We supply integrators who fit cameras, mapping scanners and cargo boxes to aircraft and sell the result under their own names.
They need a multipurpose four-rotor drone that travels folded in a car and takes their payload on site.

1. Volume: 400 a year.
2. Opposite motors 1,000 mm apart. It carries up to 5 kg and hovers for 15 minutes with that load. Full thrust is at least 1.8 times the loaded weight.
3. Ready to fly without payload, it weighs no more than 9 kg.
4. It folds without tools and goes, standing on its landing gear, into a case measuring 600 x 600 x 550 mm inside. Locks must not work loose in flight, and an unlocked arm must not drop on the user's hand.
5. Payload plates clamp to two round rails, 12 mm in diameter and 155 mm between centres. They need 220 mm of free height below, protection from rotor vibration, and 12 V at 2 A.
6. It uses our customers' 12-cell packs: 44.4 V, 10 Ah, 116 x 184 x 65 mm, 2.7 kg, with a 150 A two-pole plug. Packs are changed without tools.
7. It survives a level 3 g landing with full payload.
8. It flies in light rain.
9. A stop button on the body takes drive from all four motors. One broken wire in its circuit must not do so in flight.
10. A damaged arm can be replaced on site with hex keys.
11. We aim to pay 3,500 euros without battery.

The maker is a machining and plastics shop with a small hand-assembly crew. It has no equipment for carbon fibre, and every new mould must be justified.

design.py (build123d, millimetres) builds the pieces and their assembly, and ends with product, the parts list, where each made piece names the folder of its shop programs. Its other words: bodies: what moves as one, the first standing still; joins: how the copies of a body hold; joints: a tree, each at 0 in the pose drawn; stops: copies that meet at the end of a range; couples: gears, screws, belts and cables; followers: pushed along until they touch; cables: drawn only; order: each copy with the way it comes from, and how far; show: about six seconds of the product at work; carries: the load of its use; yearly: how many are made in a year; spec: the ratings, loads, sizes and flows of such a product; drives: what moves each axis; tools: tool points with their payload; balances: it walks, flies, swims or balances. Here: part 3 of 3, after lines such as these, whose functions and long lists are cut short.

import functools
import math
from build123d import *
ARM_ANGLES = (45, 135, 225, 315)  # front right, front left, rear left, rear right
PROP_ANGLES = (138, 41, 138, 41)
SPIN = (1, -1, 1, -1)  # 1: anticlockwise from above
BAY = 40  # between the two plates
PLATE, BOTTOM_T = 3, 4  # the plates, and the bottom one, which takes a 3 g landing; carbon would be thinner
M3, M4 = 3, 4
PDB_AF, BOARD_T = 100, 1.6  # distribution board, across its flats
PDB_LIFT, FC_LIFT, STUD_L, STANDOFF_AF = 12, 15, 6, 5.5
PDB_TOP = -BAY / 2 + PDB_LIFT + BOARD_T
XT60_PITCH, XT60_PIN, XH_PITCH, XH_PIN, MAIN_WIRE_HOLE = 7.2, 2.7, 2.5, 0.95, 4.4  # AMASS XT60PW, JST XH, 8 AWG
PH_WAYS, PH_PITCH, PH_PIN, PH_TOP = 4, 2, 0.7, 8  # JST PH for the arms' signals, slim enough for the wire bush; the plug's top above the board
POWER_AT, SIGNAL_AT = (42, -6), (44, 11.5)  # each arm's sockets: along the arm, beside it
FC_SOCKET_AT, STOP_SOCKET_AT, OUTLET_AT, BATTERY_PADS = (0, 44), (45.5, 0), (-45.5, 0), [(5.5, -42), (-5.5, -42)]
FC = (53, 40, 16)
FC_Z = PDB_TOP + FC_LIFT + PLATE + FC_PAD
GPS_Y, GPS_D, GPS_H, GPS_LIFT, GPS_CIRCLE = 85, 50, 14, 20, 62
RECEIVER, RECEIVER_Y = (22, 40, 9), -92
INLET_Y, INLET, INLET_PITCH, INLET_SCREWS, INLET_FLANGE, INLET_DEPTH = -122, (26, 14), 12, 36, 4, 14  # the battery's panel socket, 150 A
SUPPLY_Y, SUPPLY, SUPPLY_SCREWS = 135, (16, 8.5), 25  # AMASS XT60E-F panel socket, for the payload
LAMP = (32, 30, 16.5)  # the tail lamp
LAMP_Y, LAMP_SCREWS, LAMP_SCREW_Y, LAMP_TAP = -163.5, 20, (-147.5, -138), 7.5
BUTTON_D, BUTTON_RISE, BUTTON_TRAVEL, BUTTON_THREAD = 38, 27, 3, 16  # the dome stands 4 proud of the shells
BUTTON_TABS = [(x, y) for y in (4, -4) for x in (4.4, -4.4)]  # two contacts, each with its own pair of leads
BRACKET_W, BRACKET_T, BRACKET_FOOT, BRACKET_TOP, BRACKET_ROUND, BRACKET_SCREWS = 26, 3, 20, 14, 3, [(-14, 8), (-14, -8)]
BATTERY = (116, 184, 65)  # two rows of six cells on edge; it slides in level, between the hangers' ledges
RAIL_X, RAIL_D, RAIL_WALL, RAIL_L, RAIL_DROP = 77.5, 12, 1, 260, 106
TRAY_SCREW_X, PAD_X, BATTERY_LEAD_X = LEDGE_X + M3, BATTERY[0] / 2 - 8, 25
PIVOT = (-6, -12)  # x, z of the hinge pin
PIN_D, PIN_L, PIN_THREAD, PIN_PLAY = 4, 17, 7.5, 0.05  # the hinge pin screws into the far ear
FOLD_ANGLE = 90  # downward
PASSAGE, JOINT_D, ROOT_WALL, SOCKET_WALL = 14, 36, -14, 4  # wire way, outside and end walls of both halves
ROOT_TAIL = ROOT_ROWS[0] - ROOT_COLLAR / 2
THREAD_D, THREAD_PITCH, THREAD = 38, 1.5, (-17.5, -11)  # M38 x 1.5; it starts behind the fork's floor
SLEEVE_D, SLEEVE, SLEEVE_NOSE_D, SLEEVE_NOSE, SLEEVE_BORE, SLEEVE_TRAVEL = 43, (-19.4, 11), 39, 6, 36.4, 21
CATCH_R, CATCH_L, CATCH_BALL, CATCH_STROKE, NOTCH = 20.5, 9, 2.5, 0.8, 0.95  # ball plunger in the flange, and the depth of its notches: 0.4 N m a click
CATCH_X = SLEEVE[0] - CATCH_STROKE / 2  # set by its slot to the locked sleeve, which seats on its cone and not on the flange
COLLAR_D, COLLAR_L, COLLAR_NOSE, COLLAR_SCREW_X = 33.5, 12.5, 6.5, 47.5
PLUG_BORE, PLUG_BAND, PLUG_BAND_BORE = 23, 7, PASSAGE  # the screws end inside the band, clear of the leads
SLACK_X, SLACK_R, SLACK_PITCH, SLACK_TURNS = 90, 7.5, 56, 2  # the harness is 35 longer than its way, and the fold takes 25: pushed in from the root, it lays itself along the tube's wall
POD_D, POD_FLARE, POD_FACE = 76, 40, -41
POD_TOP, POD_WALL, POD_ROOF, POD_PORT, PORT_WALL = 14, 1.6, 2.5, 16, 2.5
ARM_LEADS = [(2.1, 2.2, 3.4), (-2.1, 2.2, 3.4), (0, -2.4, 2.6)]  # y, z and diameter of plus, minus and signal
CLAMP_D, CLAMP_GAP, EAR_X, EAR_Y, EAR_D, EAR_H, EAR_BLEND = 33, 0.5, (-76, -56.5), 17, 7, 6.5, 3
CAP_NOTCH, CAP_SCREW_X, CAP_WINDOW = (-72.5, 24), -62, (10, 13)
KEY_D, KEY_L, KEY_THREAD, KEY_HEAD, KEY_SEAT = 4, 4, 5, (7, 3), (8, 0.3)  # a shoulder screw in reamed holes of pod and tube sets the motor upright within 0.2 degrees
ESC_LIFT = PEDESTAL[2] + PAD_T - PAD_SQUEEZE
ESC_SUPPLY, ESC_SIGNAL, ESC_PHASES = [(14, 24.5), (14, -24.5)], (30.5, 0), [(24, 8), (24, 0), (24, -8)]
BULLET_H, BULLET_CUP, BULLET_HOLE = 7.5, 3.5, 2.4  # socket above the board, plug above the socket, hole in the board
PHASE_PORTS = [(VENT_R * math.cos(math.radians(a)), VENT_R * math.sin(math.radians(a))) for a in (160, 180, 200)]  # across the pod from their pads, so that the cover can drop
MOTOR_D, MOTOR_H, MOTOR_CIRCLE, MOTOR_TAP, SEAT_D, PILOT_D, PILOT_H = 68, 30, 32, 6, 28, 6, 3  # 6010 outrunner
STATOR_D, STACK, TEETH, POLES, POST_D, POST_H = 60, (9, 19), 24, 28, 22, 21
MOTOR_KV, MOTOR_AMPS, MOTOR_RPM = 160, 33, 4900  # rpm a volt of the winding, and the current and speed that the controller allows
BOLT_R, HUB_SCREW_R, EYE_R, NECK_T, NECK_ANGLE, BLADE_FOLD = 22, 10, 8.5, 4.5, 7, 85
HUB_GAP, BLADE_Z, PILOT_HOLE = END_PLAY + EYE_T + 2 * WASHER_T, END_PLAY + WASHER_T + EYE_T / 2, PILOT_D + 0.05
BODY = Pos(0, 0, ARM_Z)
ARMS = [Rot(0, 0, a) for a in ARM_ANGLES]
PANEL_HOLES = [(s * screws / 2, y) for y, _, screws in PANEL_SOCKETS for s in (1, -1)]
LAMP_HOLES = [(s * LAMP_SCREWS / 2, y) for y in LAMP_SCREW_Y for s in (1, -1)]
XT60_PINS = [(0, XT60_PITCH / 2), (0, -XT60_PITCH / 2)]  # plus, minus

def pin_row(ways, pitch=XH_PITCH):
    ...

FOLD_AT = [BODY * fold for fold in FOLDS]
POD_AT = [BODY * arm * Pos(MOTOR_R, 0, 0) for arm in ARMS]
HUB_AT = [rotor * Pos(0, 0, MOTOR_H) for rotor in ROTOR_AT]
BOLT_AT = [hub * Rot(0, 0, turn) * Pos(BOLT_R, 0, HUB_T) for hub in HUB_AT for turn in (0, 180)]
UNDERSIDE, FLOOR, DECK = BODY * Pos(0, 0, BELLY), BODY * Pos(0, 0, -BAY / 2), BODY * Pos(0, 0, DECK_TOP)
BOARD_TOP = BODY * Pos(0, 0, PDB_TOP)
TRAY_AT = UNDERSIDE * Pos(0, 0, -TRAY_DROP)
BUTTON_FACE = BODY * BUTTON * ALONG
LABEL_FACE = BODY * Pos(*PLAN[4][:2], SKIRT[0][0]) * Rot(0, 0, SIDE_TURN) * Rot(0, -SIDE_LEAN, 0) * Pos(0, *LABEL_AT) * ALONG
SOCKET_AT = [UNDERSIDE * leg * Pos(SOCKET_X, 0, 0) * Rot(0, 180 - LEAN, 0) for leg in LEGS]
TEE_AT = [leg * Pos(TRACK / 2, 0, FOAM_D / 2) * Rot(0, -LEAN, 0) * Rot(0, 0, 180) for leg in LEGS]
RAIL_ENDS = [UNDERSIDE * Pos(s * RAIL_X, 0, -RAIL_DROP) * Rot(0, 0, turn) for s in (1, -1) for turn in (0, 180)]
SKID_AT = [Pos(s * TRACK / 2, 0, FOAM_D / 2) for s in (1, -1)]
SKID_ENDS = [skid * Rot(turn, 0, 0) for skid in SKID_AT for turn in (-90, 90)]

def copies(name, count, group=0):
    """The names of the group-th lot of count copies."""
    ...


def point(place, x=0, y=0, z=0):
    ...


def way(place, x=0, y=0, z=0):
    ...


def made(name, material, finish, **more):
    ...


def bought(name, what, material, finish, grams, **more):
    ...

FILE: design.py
def standard(what, *names, finish="blackened steel"):
    return {name: {"bought": what, "finish": finish} for name in names}


def thread(start, end, d=M3, pitch=0.5, male=False):
    return {"male": male, "d": d, "pitch": pitch, "from": list(start), "to": list(end)}


def put(names, come_from=(0, 0, 1), travel=30):
    return {"put": [names] if isinstance(names, str) else names, "from": list(come_from), "travel": travel}


ALU, ALU_HARD, LAMINATE = "aluminium 6061-T6", "aluminium 7075-T6", "phenolic laminate"
GREY, BLACK, CARBON, SHELL = "#47474a anodised", "#161617 anodised", "#4a4a4c plastic", "#38383a plastic"
MOTOR = f"brushless outrunner motor 6010, {MOTOR_KV} KV, 44.4 V, {MOTOR_AMPS} A, two 688 bearings"
STOP_BUTTON = "latching push button 16 mm, push to stop and push again to run, 38 mm domed head, 3 mm stroke, 2 NC gold contacts, 1 mA to 1 A"
CATCH = "ball plunger M4 x 9, slot, steel, heavy spring, 12 to 18 N"
FIXED_MOTOR, TURNING_MOTOR = ("Motor base", "Motor stator", "Motor winding"), ("Motor bell", "Motor flux ring", "Motor magnets", "Motor end screw")
BELOW = (0, 0, -1)
SLEEVE_OPEN = round(SLEEVE_TRAVEL / THREAD_PITCH * 360)

pieces = {
    **made("Canopy", "PC-ABS", SHELL), **made("Lower shell", "PC-ABS", SHELL), **made("Canopy gasket", "foam", "black rubber"),
    **made("Bottom plate", LAMINATE, CARBON), **made("Top deck", LAMINATE, CARBON), **made("Battery tray", LAMINATE, CARBON),
    **made("Controller plate", LAMINATE, CARBON), **made("Antenna plate", LAMINATE, CARBON),
    **made("Arm root", ALU, GREY, threads=[thread((THREAD[0], 0, 0), (THREAD[1], 0, 0), THREAD_D, THREAD_PITCH, True)]),
    **made("Lock sleeve", ALU_HARD, GREY, threads=[thread((SLEEVE[0], 0, 0), (THREAD[1], 0, 0), THREAD_D, THREAD_PITCH)]),
    **made("Hinge pin", "alloy steel 42CrMo4", "zinc steel", threads=[thread((0, 0, -PIN_L), (0, 0, PIN_THREAD - PIN_L), M4, 0.7, True)]),
    **made("Brake plate", "stainless steel 304", "stainless steel"), **made("Plain spacer", ALU, "plain aluminium"),
    **made("Hinge socket", ALU_HARD, GREY), **made("Stop collar", ALU, GREY), **made("Crush plug", ALU, GREY), **made("Arm tube", LAMINATE, CARBON),
    **made("Motor pod", ALU, BLACK), **made("Clamp cap", ALU, GREY), **made("Pod cover", ALU, BLACK), **made("Thermal pad", "silicone", "grey rubber"),
    **made("Speed controller", "FR4", "green plastic"), **made("Distribution board", "FR4", "green plastic"),
    **made("Propeller hub", ALU_HARD, BLACK), **made("Propeller strap", ALU_HARD, BLACK), **made("Blade bush", "stainless steel 303", "stainless steel"),
    **made("Blade CCW", "PA6-GF30", CARBON), **made("Blade CW", "PA6-GF30", CARBON),
    **made("Strut socket", ALU, BLACK), **made("Strut", LAMINATE, "#7c7c7e plastic"), **made("Tee fitting", ALU, "plain aluminium"), **made("Skid", LAMINATE, CARBON), **made("Foam sleeve", "foam", "#48484a rubber"),
    **made("Hanger", ALU, BLACK), **made("Payload rail", LAMINATE, CARBON), **made("Battery pad", "foam", "black rubber"), **made("Controller pad", "foam", "black rubber"),
    **made("Button bracket", "aluminium 5052-H32", "plain aluminium"),
    **standard("ISO7380 M3x8", "Collar screw", finish="stainless steel"), **standard("ISO7380 M3x6", "Locating screw", finish="stainless steel"),
    **standard("ISO7380 M3x6", "Board screw"),
    **standard("ISO7380 M3x8", "Deck screw", "Cover screw", "Tray screw", "Post screw", "Panel screw", "Controller screw"),
    **standard("ISO7380 M3x10", "Root screw", "Hanger screw", "Floor screw"), **standard("ISO7380 M3x12", "Bracket screw"), **standard("ISO7380 M4x10", "Socket screw"), **standard("ISO7380 M4x20", "Blade bolt"),
    **standard("ISO4762 M3x8", "Motor screw"), **standard("ISO4762 M3x12", "Shell screw", "Clamp screw", "Pinch screw"),
    **standard("ISO4762 M3x25", "Hub screw"), **standard("ISO4762 M3x55", "Canopy screw"), **standard("ISO4762 M4x16", "Tee screw"),
    **standard("ISO10511 M3", "Bracket nut"), **standard("INSERT M3x5", "Canopy insert", finish="brass"),
    **bought("Brake spring", "disc springs DIN 2093 A, 8 x 4.2 x 0.4, four nested, free length 1.8, 840 N at 1.65 mm", "spring steel", "zinc steel", 0.46),
    **bought("Key screw", "shoulder screw 4 x 4, M3, 12.9", "hardened steel", "blackened steel", 1.5, threads=[thread((0, 0, -KEY_THREAD), (0, 0, 0), male=True)]),
    **bought("Rail pin", "slotted spring pin ISO 8752 3 x 20, stainless", "stainless spring steel", "stainless steel", 0.66),
    **bought("Rail washer", "plastic washer M12, 13 x 20 x 2, nylon", "pa66", "black plastic", 0.4),
    **bought("Wave spring", "multi-turn wave spring for a 14 mm bore, free length 4.3, 60 N at 2 mm", "stainless spring steel", "stainless steel", 0.35),
    **standard("ORING 29.5x1.5", "Sleeve O-ring", finish="black rubber"),
    **bought("Tube pin", "slotted spring pin ISO 8752 4 x 5, heavy duty", "spring steel", "blackened steel", 0.3),
    **bought("Catch body", CATCH, "mild steel", "blackened steel", 0.67, threads=[thread((0, 0, -CATCH_L), (0, 0, 0), M4, 0.7, True)]),
    **bought("Catch ball", CATCH, "hardened steel", "hardened steel", 0.064),
    **bought("Blade washer", "plastic washer M8, 8.4 x 14 x 1, thin, nylon", "pa66", "black plastic", 0.11),
    **bought("Threaded spacer", "aluminium round spacer M3 x 40, threaded, outside 6", "aluminium", "plain aluminium", 2.4, threads=[thread((0, 0, 0), (0, 0, BAY))]),
    **bought("Antenna post", "aluminium round spacer M3 x 20, threaded, outside 6", "aluminium", "plain aluminium", 1.2, threads=[thread((0, 0, 0), (0, 0, GPS_LIFT))]),
    **bought("Board standoff", "hexagon standoff M3 x 12, female-female, 5.5 across flats, aluminium", "aluminium", "plain aluminium", 0.7, threads=[thread((0, 0, 0), (0, 0, PDB_LIFT))]),
    **bought("Controller standoff", "male-female hexagon standoff M3 x 15 + 6, 5.5 across flats, aluminium", "aluminium", "plain aluminium", 1.1,
             threads=[thread((0, 0, -0.75), (0, 0, -STUD_L), male=True), thread((0, 0, FC_LIFT), (0, 0, FC_LIFT - STUD_L))]),
    **bought("Rail grommet", "rubber damper grommet for a 16 mm hole, 12 mm tube, 6 mm panel", "rubber", "black rubber", 1.8, flexible=True),
    **bought("Wire bush", "rubber cable bush for a 14 mm hole", "rubber", "black rubber", 0.4),
    **bought("Cable grip", "slit rubber strain relief grommet for three leads, 16 mm hole", "rubber", "black rubber", 1.3),
    **bought("Root grip", "slit rubber strain relief grommet for three leads, 26 mm hole", "rubber", "black rubber", 2.7),
    **bought("Phase grommet", "rubber grommet for a 5 mm hole, 5 x 3, 1.5 mm panel", "rubber", "black rubber", 0.19, flexible=True),
    **bought("Skid plug", "ribbed plug for tube dia. 20 x 1", "polyethylene", "black plastic", 1.5, flexible=True),
    **bought("Motor base", MOTOR, "aluminium", BLACK, 32, threads=[thread(point(Rot(0, 0, a), MOTOR_CIRCLE / 2), point(Rot(0, 0, a), MOTOR_CIRCLE / 2, 0, MOTOR_TAP)) for a in range(45, 360, 90)]),
    **bought("Motor stator", MOTOR, "electrical steel", "steel", 62), **bought("Motor winding", MOTOR, "copper", "copper", 46),
    **bought("Motor bell", MOTOR, "aluminium and steel", BLACK, 34, threads=[thread((s * HUB_SCREW_R, 0, MOTOR_H), (s * HUB_SCREW_R, 0, MOTOR_H - 7.5)) for s in (1, -1)]),
    **bought("Motor flux ring", MOTOR, "steel", BLACK, 30), **bought("Motor magnets", MOTOR, "neodymium", "nickel", 22), **bought("Motor end screw", MOTOR, "steel", "steel", 1),
    **bought("Motor bearing inner ring", MOTOR, "bearing steel", "steel", 1.2), **bought("Motor bearing outer ring", MOTOR, "bearing steel", "steel", 2.6),
    **bought("Battery", "lithium polymer battery pack 12S 44.4 V 10 Ah 15C, with 125 A fuse, protection board and thermistor", "lithium polymer", "#202428 plastic", 2700),
    **bought("Battery strap", "hook-and-loop strap 20 x 450", "fabric", "black plastic", 9, flexible=True), **bought("Long strap", "hook-and-loop strap 20 x 600", "fabric", "black plastic", 12, flexible=True),
    **bought("Battery socket", "two-pole keyed panel socket 150 A, 7 mm pins, with brass nuts", "PA6", "yellow plastic", 18, threads=[thread((x, 0, 0), (x, 0, INLET_FLANGE)) for x, _ in PANEL_HOLES[:2]]),
    **bought("Payload outlet", "XT60E-F panel socket 45 A, with brass nuts", "PA6", "yellow plastic", 6, threads=[thread((x, 0, 0), (x, 0, INLET_FLANGE)) for x, _ in PANEL_HOLES[2:]]),
    **bought("Battery plug", "two-pole keyed anti-spark plug 150 A, for 7 mm pins", "PA6", "yellow plastic", 16),
    **bought("Power socket", "XT60PW-F board socket 45 A", "PA6", "yellow plastic", 4), **bought("Power plug", "XT60-M plug 45 A", "PA6", "yellow plastic", 4),
    **bought("Signal socket", "JST PH header, 4 pins", "PA6", "white plastic", 0.2), **bought("Signal plug", "JST PHR plug, 4 pins", "PA6", "white plastic", 0.2),
    **bought("Throttle socket", "JST PH header, 4 pins", "PA6", "white plastic", 0.2), **bought("Throttle plug", "JST PHR plug, 4 pins", "PA6", "white plastic", 0.2),
    **bought("Plus socket", "gold bullet socket 4 mm for boards, 60 A", "brass", "brass", 0.6), **bought("Plus plug", "gold bullet plug 4 mm, 60 A", "brass", "brass", 0.9),
    **bought("Minus socket", "gold bullet socket 5 mm for boards, 80 A", "brass", "brass", 0.7), **bought("Minus plug", "gold bullet plug 5 mm, 80 A", "brass", "brass", 1.3),
    **bought("Phase socket", "gold bullet socket 3.5 mm for boards, 45 A", "brass", "brass", 0.5), **bought("Phase plug", "gold bullet plug 3.5 mm, 45 A", "brass", "brass", 0.7),
    **bought("Controller socket", "JST XH header, 8 pins", "PA6", "white plastic", 0.8), **bought("Controller plug", "JST XHP plug, 8 pins", "PA6", "white plastic", 0.7),
    **bought("Stop socket", "JST XH header, 4 pins, gold", "PA6", "white plastic", 0.4), **bought("Stop plug", "JST XHP plug, 4 pins, gold", "PA6", "white plastic", 0.4),
    **bought("Payload socket", "JST XH header, 2 pins", "PA6", "white plastic", 0.2), **bought("Payload plug", "JST XHP plug, 2 pins", "PA6", "white plastic", 0.2),
    **bought("Flight controller", "flight controller 5 V 2 W with inertial unit and barometer", "aluminium", "grey paint", 55),
    **bought("Satellite receiver", "GNSS receiver with compass 5 V 0.5 W", "ABS", "black plastic", 32),
    **bought("Radio receiver", "2.4 GHz radio receiver 5 V 0.5 W", "ABS", "black plastic", 12),
    **bought("Tail lamp", "LED status lamp module 5 V 0.5 W", "PC", "#5a5a5e plastic", 12, threads=[thread((x, y - LAMP_Y, 0), (x, y - LAMP_Y, LAMP_TAP)) for x, y in LAMP_HOLES]),
    **bought("Warning label", "self-adhesive printed label 30 x 20 x 0.3, polycarbonate: STOP ROTORS BY RADIO, THEN PRESS", "PC", "yellow plastic", 0.2),
    **bought("Stop button body", STOP_BUTTON, "PA6", "black plastic", 5, threads=[thread((0, 0, -9.5), (0, 0, -0.5), BUTTON_THREAD, 1, True)]),
    **bought("Stop button head", STOP_BUTTON, "PA6", "#c8404c plastic", 7), **bought("Stop button contacts", STOP_BUTTON, "PA6", "grey plastic", 5),
    **bought("Stop button nut", STOP_BUTTON, "PA6", "grey plastic", 1.5, threads=[thread((0, 0, -BRACKET_T - 3.9), (0, 0, -BRACKET_T), BUTTON_THREAD, 1)]),
}

bodies = {"frame": [], "stop button": ["Stop button head-1"]}
# The stop button latches at one press and lets go at the next, so its head is never gripped
joints = [{"name": "stop button", "type": "slide", "on": "frame", "moves": "stop button", "at": point(BUTTON_FACE, z=BUTTON_RISE), "axis": way(BUTTON_FACE, z=-1), "range": [0, BUTTON_TRAVEL]}]
# "glue" on gasket, label, pads and receivers is their adhesive backing or foam tape
# "press" on a plug is the grip of its contacts, and on a canopy insert it is heat-setting
# "tie" is a hook-and-loop strap, pulled tight by hand and opened for each change of battery
joins = [["Canopy gasket-1", "Top deck-1", "glue"], ["Warning label-1", "Canopy-1", "glue"], ["Radio receiver-1", "Top deck-1", "glue"], ["Satellite receiver-1", "Antenna plate-1", "glue"], ["Controller pad-1", "Controller plate-1", "glue"],
         ["Flight controller-1", "Controller pad-1", "glue"], ["Battery plug-1", "Battery socket-1", "press"],
         *[[f"{kind} socket-1", "Distribution board-1", "solder"] for kind in ("Controller", "Stop", "Payload")], *[[f"{kind} plug-1", f"{kind} socket-1", "press"] for kind in ("Controller", "Stop", "Payload")],
         *[[c, "Canopy-1", "press"] for c in copies("Canopy insert", 4)], *[[c, "Battery tray-1", "glue"] for c in copies("Battery pad", 3)],
         *[[c, held, "tie"] for c in (*copies("Battery strap", 2), "Long strap-1") for held in ("Battery-1", "Battery tray-1")]]
stops, couples, followers, drives, cables, arm_steps, propeller_steps, stowed = [], [], [], [], [], [], [], {}

for k, (fold, pod_at, hub_at) in enumerate(zip(FOLD_AT, POD_AT, HUB_AT)):
    n = k + 1
    one = lambda *names: [f"{name}-{n}" for name in names]
    arm, rotor, out, back, side = f"arm {n}", f"rotor {n}", way(fold, x=1), way(fold, x=-1), way(fold, y=-1)
    blades = copies("Blade CCW" if SPIN[k] > 0 else "Blade CW", 2, k // 2)
    washers, waves, plugs, grommets = copies("Blade washer", 4, k), copies("Wave spring", 2, k), copies("Crush plug", 2, k), copies("Phase grommet", 3, k)
    inner_rings, outer_rings = copies("Motor bearing inner ring", 2, k), copies("Motor bearing outer ring", 2, k)
    sockets, lead_plugs = ([*one(f"Plus {end}", f"Minus {end}", f"Throttle {end}"), *copies(f"Phase {end}", 3, k)] for end in ("socket", "plug"))
    bodies[arm] = [*one("Hinge socket", "Wire bush", "Sleeve O-ring", "Arm tube", "Tube pin", "Stop collar", "Collar screw", "Motor pod", "Cable grip", "Clamp cap", "Locating screw", "Key screw", "Pod cover", "Thermal pad", "Speed controller", *FIXED_MOTOR),
                   *sockets, *lead_plugs, *plugs, *grommets, *outer_rings, *copies("Clamp screw", 4, k), *copies("Cover screw", 4, k), *copies("Board screw", 2, k), *copies("Motor screw", 4, k)]
    bodies[f"sleeve {n}"], bodies[f"catch {n}"] = one("Lock sleeve"), one("Catch ball")
    bodies[rotor] = [*one("Propeller hub", "Propeller strap", *TURNING_MOTOR), *inner_rings, *washers, *waves, *copies("Hub screw", 2, k), *copies("Blade bush", 2, k), *copies("Blade bolt", 2, k)]
    folded_blades = {f"blade {n}{letter}": math.copysign(BLADE_FOLD, math.sin(math.radians(PROP_ANGLES[k] + turn - ARM_ANGLES[k]))) for letter, turn in (("a", 0), ("b", 180))}
    stowed[n] = folded_blades
    joints += [
        {"name": f"fold {n}", "type": "hinge", "on": "frame", "moves": arm, "at": point(fold, PIVOT[0], 0, PIVOT[1]), "axis": way(fold, y=1), "range": [0, FOLD_ANGLE],
         "after": {f"sleeve {n}.turn": SLEEVE_OPEN, **folded_blades}, "holds_by": one("Lock sleeve", "Arm root")},
        {"name": f"sleeve {n}", "type": "turn-slide", "on": arm, "moves": f"sleeve {n}", "at": point(fold), "axis": out, "range": {"slide": [0, SLEEVE_TRAVEL], "turn": [0, SLEEVE_OPEN]}, "holds_by": one("Sleeve O-ring", "Lock sleeve")},
        {"name": f"catch {n}", "type": "slide", "on": "frame", "moves": f"catch {n}", "at": point(fold, CATCH_X, CATCH_R), "axis": back, "range": [0, CATCH_STROKE]},
        {"name": rotor, "type": "hinge", "on": arm, "moves": rotor, "at": point(pod_at, z=POD_TOP + sum(STACK) / 2), "axis": [0, 0, 1]}]
    stops += [{"joint": f"fold {n}", "at": at, "between": one("Hinge socket", "Arm root")} for at in (0, FOLD_ANGLE)]
    stops += [{"joint": f"sleeve {n}.slide", "at": 0, "between": one("Lock sleeve", "Hinge socket")}, {"joint": f"sleeve {n}.slide", "at": SLEEVE_TRAVEL, "between": one("Lock sleeve", "Stop collar")}]
    couples.append({"follows": f"sleeve {n}.slide", "drive": f"sleeve {n}.turn", "ratio": THREAD_PITCH / 360, "between": one("Lock sleeve", "Arm root")})
    followers.append({"joint": f"catch {n}", "between": one("Catch ball", "Lock sleeve"), "toward": -1})
    for i, name in enumerate(folded_blades):
        bodies[name] = [blades[i]]
        joints.append({"name": name, "type": "hinge", "on": rotor, "moves": name, "at": point(BOLT_AT[2 * k + i], z=BLADE_Z), "axis": [0, 0, 1], "range": [-BLADE_FOLD, BLADE_FOLD], "holds_by": [washers[2 * i + 1], blades[i]]})
        stops += [{"joint": name, "at": s * BLADE_FOLD, "between": [blades[i], f"Propeller hub-{n}"]} for s in (1, -1)]
    # The motor gives 1 N m at 19 A and 1.8 N m at the controller's limit of 33 A; it turns the propeller at 4,900 rpm on a full battery and down to 42 V
    drives.append({"joint": rotor, "by": one("Motor stator", "Motor bell"), "rated": 1.0, "peak": 1.8, "speed": MOTOR_RPM * 6, "brake": False})
    joins += [*[[c, f"Speed controller-{n}", "solder"] for c in sockets], *[[*pair, "press"] for pair in zip(lead_plugs, sockets)], [f"Rail pin-{n}", f"Payload rail-{k // 2 + 1}", "press"],
              [*one("Arm tube", "Hinge socket"), "glue"], [*one("Tube pin", "Hinge socket"), "press"], *[[c, f"Arm tube-{n}", "glue"] for c in plugs],
              [*one("Root grip", "Arm root"), "press"], [*one("Wire bush", "Hinge socket"), "press"], [*one("Cable grip", "Motor pod"), "press"], *[[c, f"Motor pod-{n}", "snap"] for c in grommets],
              [*one("Thermal pad", "Pod cover"), "glue"], [*one("Motor pod", "Arm tube"), "clamp"], [*one("Clamp cap", "Arm tube"), "clamp"],
              [*one("Strut socket", "Strut"), "clamp"], [*one("Tee fitting", "Strut"), "clamp"], [f"Tee fitting-{n}", f"Skid-{k // 2 + 1}", "clamp"],
              [f"Foam sleeve-{n}", f"Skid-{k // 2 + 1}", "press"], [f"Skid plug-{n}", f"Skid-{k // 2 + 1}", "press"], [f"Rail grommet-{n}", f"Payload rail-{k // 2 + 1}", "press"], [*one("Rail grommet", "Hanger"), "press"],
              *[[f"{kind} socket-{n}", "Distribution board-1", "solder"] for kind in ("Power", "Signal")], *[[*one(f"{kind} plug", f"{kind} socket"), "press"] for kind in ("Power", "Signal")]]
    # The finished harness is fed from the root with its small plugs first; both grips then go round it, and it is plugged in while the cover hangs open
    arm_steps += [
        {"group": f"tube {n}", "steps": [{"put": one("Arm tube")}, put(plugs[0], back, 60), put(plugs[1], out, 60)]},
        {"group": f"board {n}", "steps": [{"put": one("Speed controller")}, put(sockets)]},
        {"group": f"controller {n}", "steps": [{"put": one("Pod cover")}, put(one("Thermal pad")), put(f"@board {n}"), put(copies("Board screw", 2, k)), put(lead_plugs)]},
        {"group": f"drive {n}", "steps": [{"put": one("Motor pod")}, put(grommets), put([*one(*FIXED_MOTOR, *TURNING_MOTOR), *inner_rings, *outer_rings], travel=50), put(copies("Motor screw", 4, k), BELOW, 50)]},
        {"group": arm, "steps": [{"put": one("Arm root")}, put(one("Catch body", "Catch ball"), back, 50), put(copies("Brake plate", 2, k), out), put(one("Hinge socket"), out), put(one("Brake spring"), side), put(one("Hinge pin"), side, 40),
                                 put(one("Wire bush"), out, 50), put(one("Sleeve O-ring"), out, 50), put(one("Lock sleeve"), out, 70), put(f"@tube {n}", out, 50), put(one("Tube pin")), put(one("Stop collar"), out, 270), put(one("Collar screw")),
                                 put(one("Locating screw")), put(f"@drive {n}", out, 60), put(one("Key screw"), BELOW), put(one("Clamp cap")), put(copies("Clamp screw", 4, k), BELOW),
                                 {"put": one("Cable grip"), "path": [[10 * v for v in out], [0, 0, -40]]}, put(one("Root grip"), back), put(f"@controller {n}", BELOW, 40), put(copies("Cover screw", 4, k), BELOW)]},
        put(f"@{arm}", travel=60), put(copies("Root screw", 4, k), BELOW)]
    propeller_steps += [
        {"group": f"propeller {n}", "steps": [{"put": one("Propeller hub")}, put(copies("Blade bush", 2, k)), put(waves), put(washers[::2]), put(blades), put(washers[1::2]), put(one("Propeller strap")), put(copies("Blade bolt", 2, k))]},
        put(f"@propeller {n}"), put(copies("Hub screw", 2, k))]

gear_steps = []
for s, skid_at in enumerate(SKID_AT):
    legs = (2 * s, 2 * s + 1)
    down = way(SOCKET_AT[2 * s], z=1)
    steps = [{"put": [f"Skid-{s + 1}"]}]
    for k in legs:
        end = way(SKID_ENDS[k], z=1)
        tee = k if s == 0 else 5 - k
        steps += [put(f"Tee fitting-{tee + 1}", end, 220), put(f"Foam sleeve-{k + 1}", end, 170), put(f"Skid plug-{k + 1}", end)]
    steps += [put(copies("Strut", 2, s), [-v for v in down], 40), put(copies("Tee screw", 4, s), way(TEE_AT[2 * s], x=1))]
    gear_steps += [{"group": f"skid {s + 1}", "steps": steps}, put(f"@skid {s + 1}", down, 60), put(copies("Pinch screw", 4, s), way(SOCKET_AT[2 * s], x=-1))]

order = [
    {"put": ["Bottom plate-1"]}, *arm_steps,
    put(copies("Board standoff", 4)), put("Tail lamp-1"), put(copies("Floor screw", 8), BELOW), put(["Battery socket-1", "Payload outlet-1"]), put(copies("Panel screw", 4), BELOW),
    put("Button bracket-1"), put(copies("Bracket screw", 2), BELOW), put(copies("Bracket nut", 2)),
    put(["Stop button body-1", "Stop button head-1"], way(BUTTON_FACE, z=1), 45), put("Stop button nut-1", way(BUTTON_FACE, z=-1), 12), put("Stop button contacts-1", way(BUTTON_FACE, z=-1), 12),
    put("Lower shell-1", BELOW, 40), put(copies("Threaded spacer", 4), travel=45), put(copies("Shell screw", 4), BELOW),
    *[put(copies("Strut socket", 2, s), way(SOCKET_AT[2 * s], z=1), 40) for s in (0, 1)], put(copies("Socket screw", 12)),
    {"group": "cradle", "steps": [{"put": ["Battery tray-1"]}, put(copies("Battery pad", 3)), *[put(copies("Hanger", 2, s), (1 - 2 * s, 0, 0), 45) for s in (0, 1)], put(copies("Tray screw", 4), BELOW),
                                  put(copies("Rail grommet", 4), (0, 1, 0), 15), put(copies("Payload rail", 2), (0, 1, 0), RAIL_L),
                                  *[put(copies("Rail washer", 4)[s::2], way(RAIL_ENDS[s], y=-1)) for s in (0, 1)], put(copies("Rail pin", 4), BELOW)]},
    put("@cradle", BELOW), put(copies("Hanger screw", 8)), *gear_steps,
    {"group": "distribution", "steps": [{"put": ["Distribution board-1"]}, put([*copies("Power socket", 4), *copies("Signal socket", 4), "Controller socket-1", "Stop socket-1", "Payload socket-1"])]},
    put("@distribution", travel=45), put(copies("Controller standoff", 4)),
    *[put(f"Power plug-{k + 1}", way(at, x=1), 12) for k, at in enumerate(FOLD_AT)], put([*copies("Signal plug", 4), "Controller plug-1", "Stop plug-1", "Payload plug-1"]),
    put("Controller plate-1"), put(copies("Controller screw", 4)), put("Controller pad-1"), put("Flight controller-1"), put(copies("Plain spacer", 4), travel=45),
    {"group": "deck", "steps": [{"put": ["Top deck-1"]}, put(copies("Antenna post", 3)), put(copies("Post screw", 3), BELOW), put("Antenna plate-1"), put(copies("Post screw", 3, 1)),
                                put(["Satellite receiver-1", "Radio receiver-1", "Canopy gasket-1"], travel=50)]},
    put("@deck"), put(copies("Deck screw", 20)),
    {"group": "hood", "steps": [{"put": ["Canopy-1"]}, put(copies("Canopy insert", 4), BELOW, 40), put("Warning label-1", way(LABEL_FACE, z=1))]},
    put("@hood", travel=80), put(copies("Canopy screw", 4), BELOW, 65), *propeller_steps,
    put("Battery-1", (0, -1, 0), 280), {"put": copies("Battery strap", 2), "in_place": "tied"}, {"put": ["Long strap-1"], "in_place": "tied"}, put("Battery plug-1", BELOW, 15)]


# Supply rails, all from the battery:
#   44.4 V, 32 A in a loaded hover, 101 A peak (25 A for each arm at full thrust): battery with its 125 A fuse, 150 A plug, 8 AWG, shunt and surge clamp
#     on the distribution board, then a 40 A fuse and an XT60 socket for each arm
#   5 V, 2 A: a converter of its own on the distribution board, for the flight controller, which feeds both receivers and the lamp, and for the RUN line
#   12 V, 3 A: a second converter, fused at its input, for nothing but the payload outlet under the nose, over a 2.5 A fuse and two cores
#   12 V gate supply and 3.3 V, 0.1 A: converters on each speed controller, enabled by the RUN line, which is 5 V at 4 mA through the stop button's two
#     NC contacts side by side. One open contact or lead, or a break under 0.2 s, changes nothing; pressed or unplugged, it takes the gate drive from all four motors
# Each motor: three 16 AWG phase leads with bullet plugs to the controller in its pod, which reads its own current and heat and limits the motor to 33 A and 4,900 rpm;
# no brake or encoder, the controller reads the back-EMF.
# Each controller: one harness through root, hinge and tube, gripped in root and pod: two 14 AWG leads (25 A peak) from an XT60 plug to two bullet plugs,
# and a lead of four 28 AWG cores (RUN twice, throttle, ground) with a JST PH plug at each end. One broken RUN core changes nothing; both boards join ground
# to minus, so that the minus lead backs up the ground core. The pod's plugs pass the narrowest bore of the arm, 11.5.
# Flight controller: eight-core lead to the distribution board (5 V, ground, battery volts and amperes, four throttles); one lead each to the
# satellite receiver, the radio receiver and the tail lamp. Stop button: four cores to its socket on the distribution board.
def cable(d, colour, *stations):
    """Each station: body, place, point and direction in that place."""
    cables.append({"d": d, "finish": f"{colour} rubber", "through": [[body, point(place, *p), way(place, *v)] for body, place, p, v in stations]})


X, Y, Z, AFT = (1, 0, 0), (0, 1, 0), (0, 0, 1), (0, -1, 0)
ESC_TOP = ESC_LIFT + BOARD_T - CLAMP_D / 2
BULLET_TOP = ESC_TOP + BULLET_H + BULLET_CUP
for k, (fold, pod_at) in enumerate(zip(FOLD_AT, POD_AT)):
    arm, root_at = f"arm {k + 1}", BODY * ARMS[k]

    def through_arm(y, z):
        turns = [math.pi / 2 * i for i in range(4 * SLACK_TURNS + 1)]
        lead = SLACK_PITCH / (2 * math.pi)
        slack = [(arm, fold, (SLACK_X + lead * a, y + SLACK_R * math.cos(a), z + SLACK_R * math.sin(a)), (lead, -SLACK_R * math.sin(a), SLACK_R * math.cos(a))) for a in turns]
        return [*(("frame", fold, (x, y, z), X) for x in (ROOT_TAIL - 3, ROOT_WALL)), *((arm, fold, (x, y, z), X) for x in (12, COLLAR_SCREW_X + PLUG_BAND)),
                *slack, *((arm, pod_at, (x, y, z), X) for x in (CAP_SCREW_X - PLUG_BAND, POD_FACE + PORT_WALL + 2))]

    def plugged(x, y, top, d, heading):
        """Over a bend of three diameters and down into an upright plug."""
        r, run = 3 * d, Vector(*heading).normalized()
        return [(arm, pod_at, (x - r * run.X, y - r * run.Y, top + r), tuple(run)), (arm, pod_at, (x, y, top), BELOW)]

    for colour, (_, pin), (*way_in, d), (x, y) in zip(("red", "black"), XT60_PINS, ARM_LEADS, ESC_SUPPLY):
        beside = POWER_AT[1] + pin
        cable(d, colour, ("frame", root_at, (POWER_AT[0] + 25.2, beside, PDB_TOP + 4.2), X), *through_arm(*way_in), (arm, pod_at, (-14, 0.7 * y, 3), (1, 0.03 * y, 0.08)), *plugged(x, y, BULLET_TOP, d, (1, 0, 0)))
    *way_in, d = ARM_LEADS[2]
    cable(d, "white", ("frame", root_at, (*SIGNAL_AT, PDB_TOP + PH_TOP), Z), ("frame", root_at, (58, SIGNAL_AT[1], 12), X), ("frame", root_at, (92, 5, -3), (1, -0.3, -0.2)), *through_arm(*way_in),
          (arm, pod_at, (-4, 4, -2.4), X), *plugged(*ESC_SIGNAL, ESC_TOP + PH_TOP, d, (1, -0.6, 0)))
    for (x, y), port in zip(ESC_PHASES, PHASE_PORTS):
        cable(2.6, "black", (arm, pod_at, (*port, POD_TOP + STACK[0] - 2.6), BELOW), (arm, pod_at, (*port, POD_TOP - 2), BELOW), (arm, pod_at, (port[0] + 8, 0.9 * y, 4), X), (arm, pod_at, (2, y, 3), X), *plugged(x, y, BULLET_TOP, 2.6, X))
for colour, (x, y) in zip(("red", "black"), BATTERY_PADS):
    pin = math.copysign(INLET_PITCH / 2, x)
    cable(6.4, colour, ("frame", FLOOR, (pin, INLET_Y, INLET_FLANGE + 6), Z), ("frame", BODY, (pin, INLET_Y + 24, 14), Y), ("frame", BODY, (x, y - 21, 14), Y), ("frame", BOARD_TOP, (x, y, 0), BELOW))
    cable(6.4, colour, ("frame", FLOOR, (pin, INLET_Y, -INLET_DEPTH - 22), BELOW), ("frame", TRAY_AT, (BATTERY_LEAD_X + pin, -BATTERY[1] / 2, 16), Y))
CORES = ("red", "black", "white", "white", "yellow", "yellow", "blue", "green")
FC_FRONT, FC_PORT = FC[1] / 2 - 1, FC_Z + 7
for (x, _), colour in zip(pin_row(8), CORES):
    cable(1.1, colour, ("frame", BOARD_TOP, (x, FC_SOCKET_AT[1], 9.5), Z), ("frame", BODY, (x / 2, FC_FRONT, FC_PORT), AFT))
for (x, _), colour in zip(pin_row(4), CORES):
    cable(1.1, colour, ("frame", DECK, (x / 2, GPS_Y - GPS_D / 2, GPS_LIFT + PLATE + 4), AFT), ("frame", BODY, (8 + x / 2, 41, 35), (0.2, -0.4, -1)), ("frame", BODY, (16 + x / 2, FC_FRONT, FC_PORT), AFT))
for (x, _), colour in zip(pin_row(3), CORES):
    cable(1.1, colour, ("frame", DECK, (x / 2, RECEIVER_Y + RECEIVER[1] / 2, 5), Y), ("frame", BODY, (x / 2, -54, 28), Y), ("frame", BODY, (x / 2, -FC_FRONT, FC_PORT), Y))
    cable(1.1, colour, ("frame", FLOOR, (x / 2, LAMP_Y + LAMP[1] - 6, LAMP[2]), Z), ("frame", BODY, (x / 2 - 16, -126, 10), (-0.3, 1, 0)), ("frame", BODY, (x / 2 - 18, -70, 10), Y), ("frame", BODY, (x / 2 - 16, -FC_FRONT, FC_PORT), Y))
for (x, y), (pin, _) in zip(BUTTON_TABS, pin_row(4)[::-1]):
    cable(1.5, "red", ("frame", BUTTON_FACE, (x, y, -34), (0, 0, -1)), ("frame", BODY, (56, y / 2 - 17, 9 - x / 2), (-0.4, 0.8, 0.4)), ("frame", BOARD_TOP, (STOP_SOCKET_AT[0], pin, 9.5), BELOW))
for s, colour in ((-1, "red"), (1, "black")):
    cable(1.5, colour, ("frame", BOARD_TOP, (OUTLET_AT[0], s * XH_PITCH / 2, 9.5), Z), ("frame", BODY, (s - 42, 22, 17), (0.3, 1, 0)), ("frame", BODY, (s - 28, 66, 14), (0.3, 1, -0.1)),
          ("frame", BODY, (s * XT60_PITCH / 2 - 4, SUPPLY_Y - 20, 6), (0.3, 1, -0.2)), ("frame", FLOOR, (s * XT60_PITCH / 2, SUPPLY_Y, INLET_FLANGE + 6), BELOW))

each = range(1, len(ARMS) + 1)
product = {
    "name": "Folding multipurpose quadcopter, 1,000 mm",
    "yearly": 400,
    "pieces": pieces, "bodies": bodies, "joins": joins, "joints": joints, "stops": stops, "couples": couples, "followers": followers, "drives": drives, "cables": cables, "order": order,
    "balances": True,
    "tools": [{"on": "Payload rail-1", "at": point(UNDERSIDE, z=-RAIL_DROP), "payload_kg": 5}],
    "carries": [{"on": copies("Payload rail", 2), "newtons": 49}],
    "spec": {"grams": 7000,
             "volts": 44.4, "watts": 1400, "run_hours": 0.25,
             "loads": [{"on": "Motor pod-1", "newtons": 65, "way": [0, 0, 1], "at": point(POD_AT[0], z=POD_TOP)}]},  # full thrust; the four arms are alike
    "show": [
        {"move": {f"rotor {n}": 1800 * SPIN[n - 1] for n in each}, "seconds": 3},
        {"move": {name: angle for n in each for name, angle in stowed[n].items()}, "seconds": 0.8},
        {"move": {f"sleeve {n}.turn": SLEEVE_OPEN for n in each}, "seconds": 1},
        {"move": {f"fold {n}": FOLD_ANGLE for n in each}, "seconds": 1.5}],
}
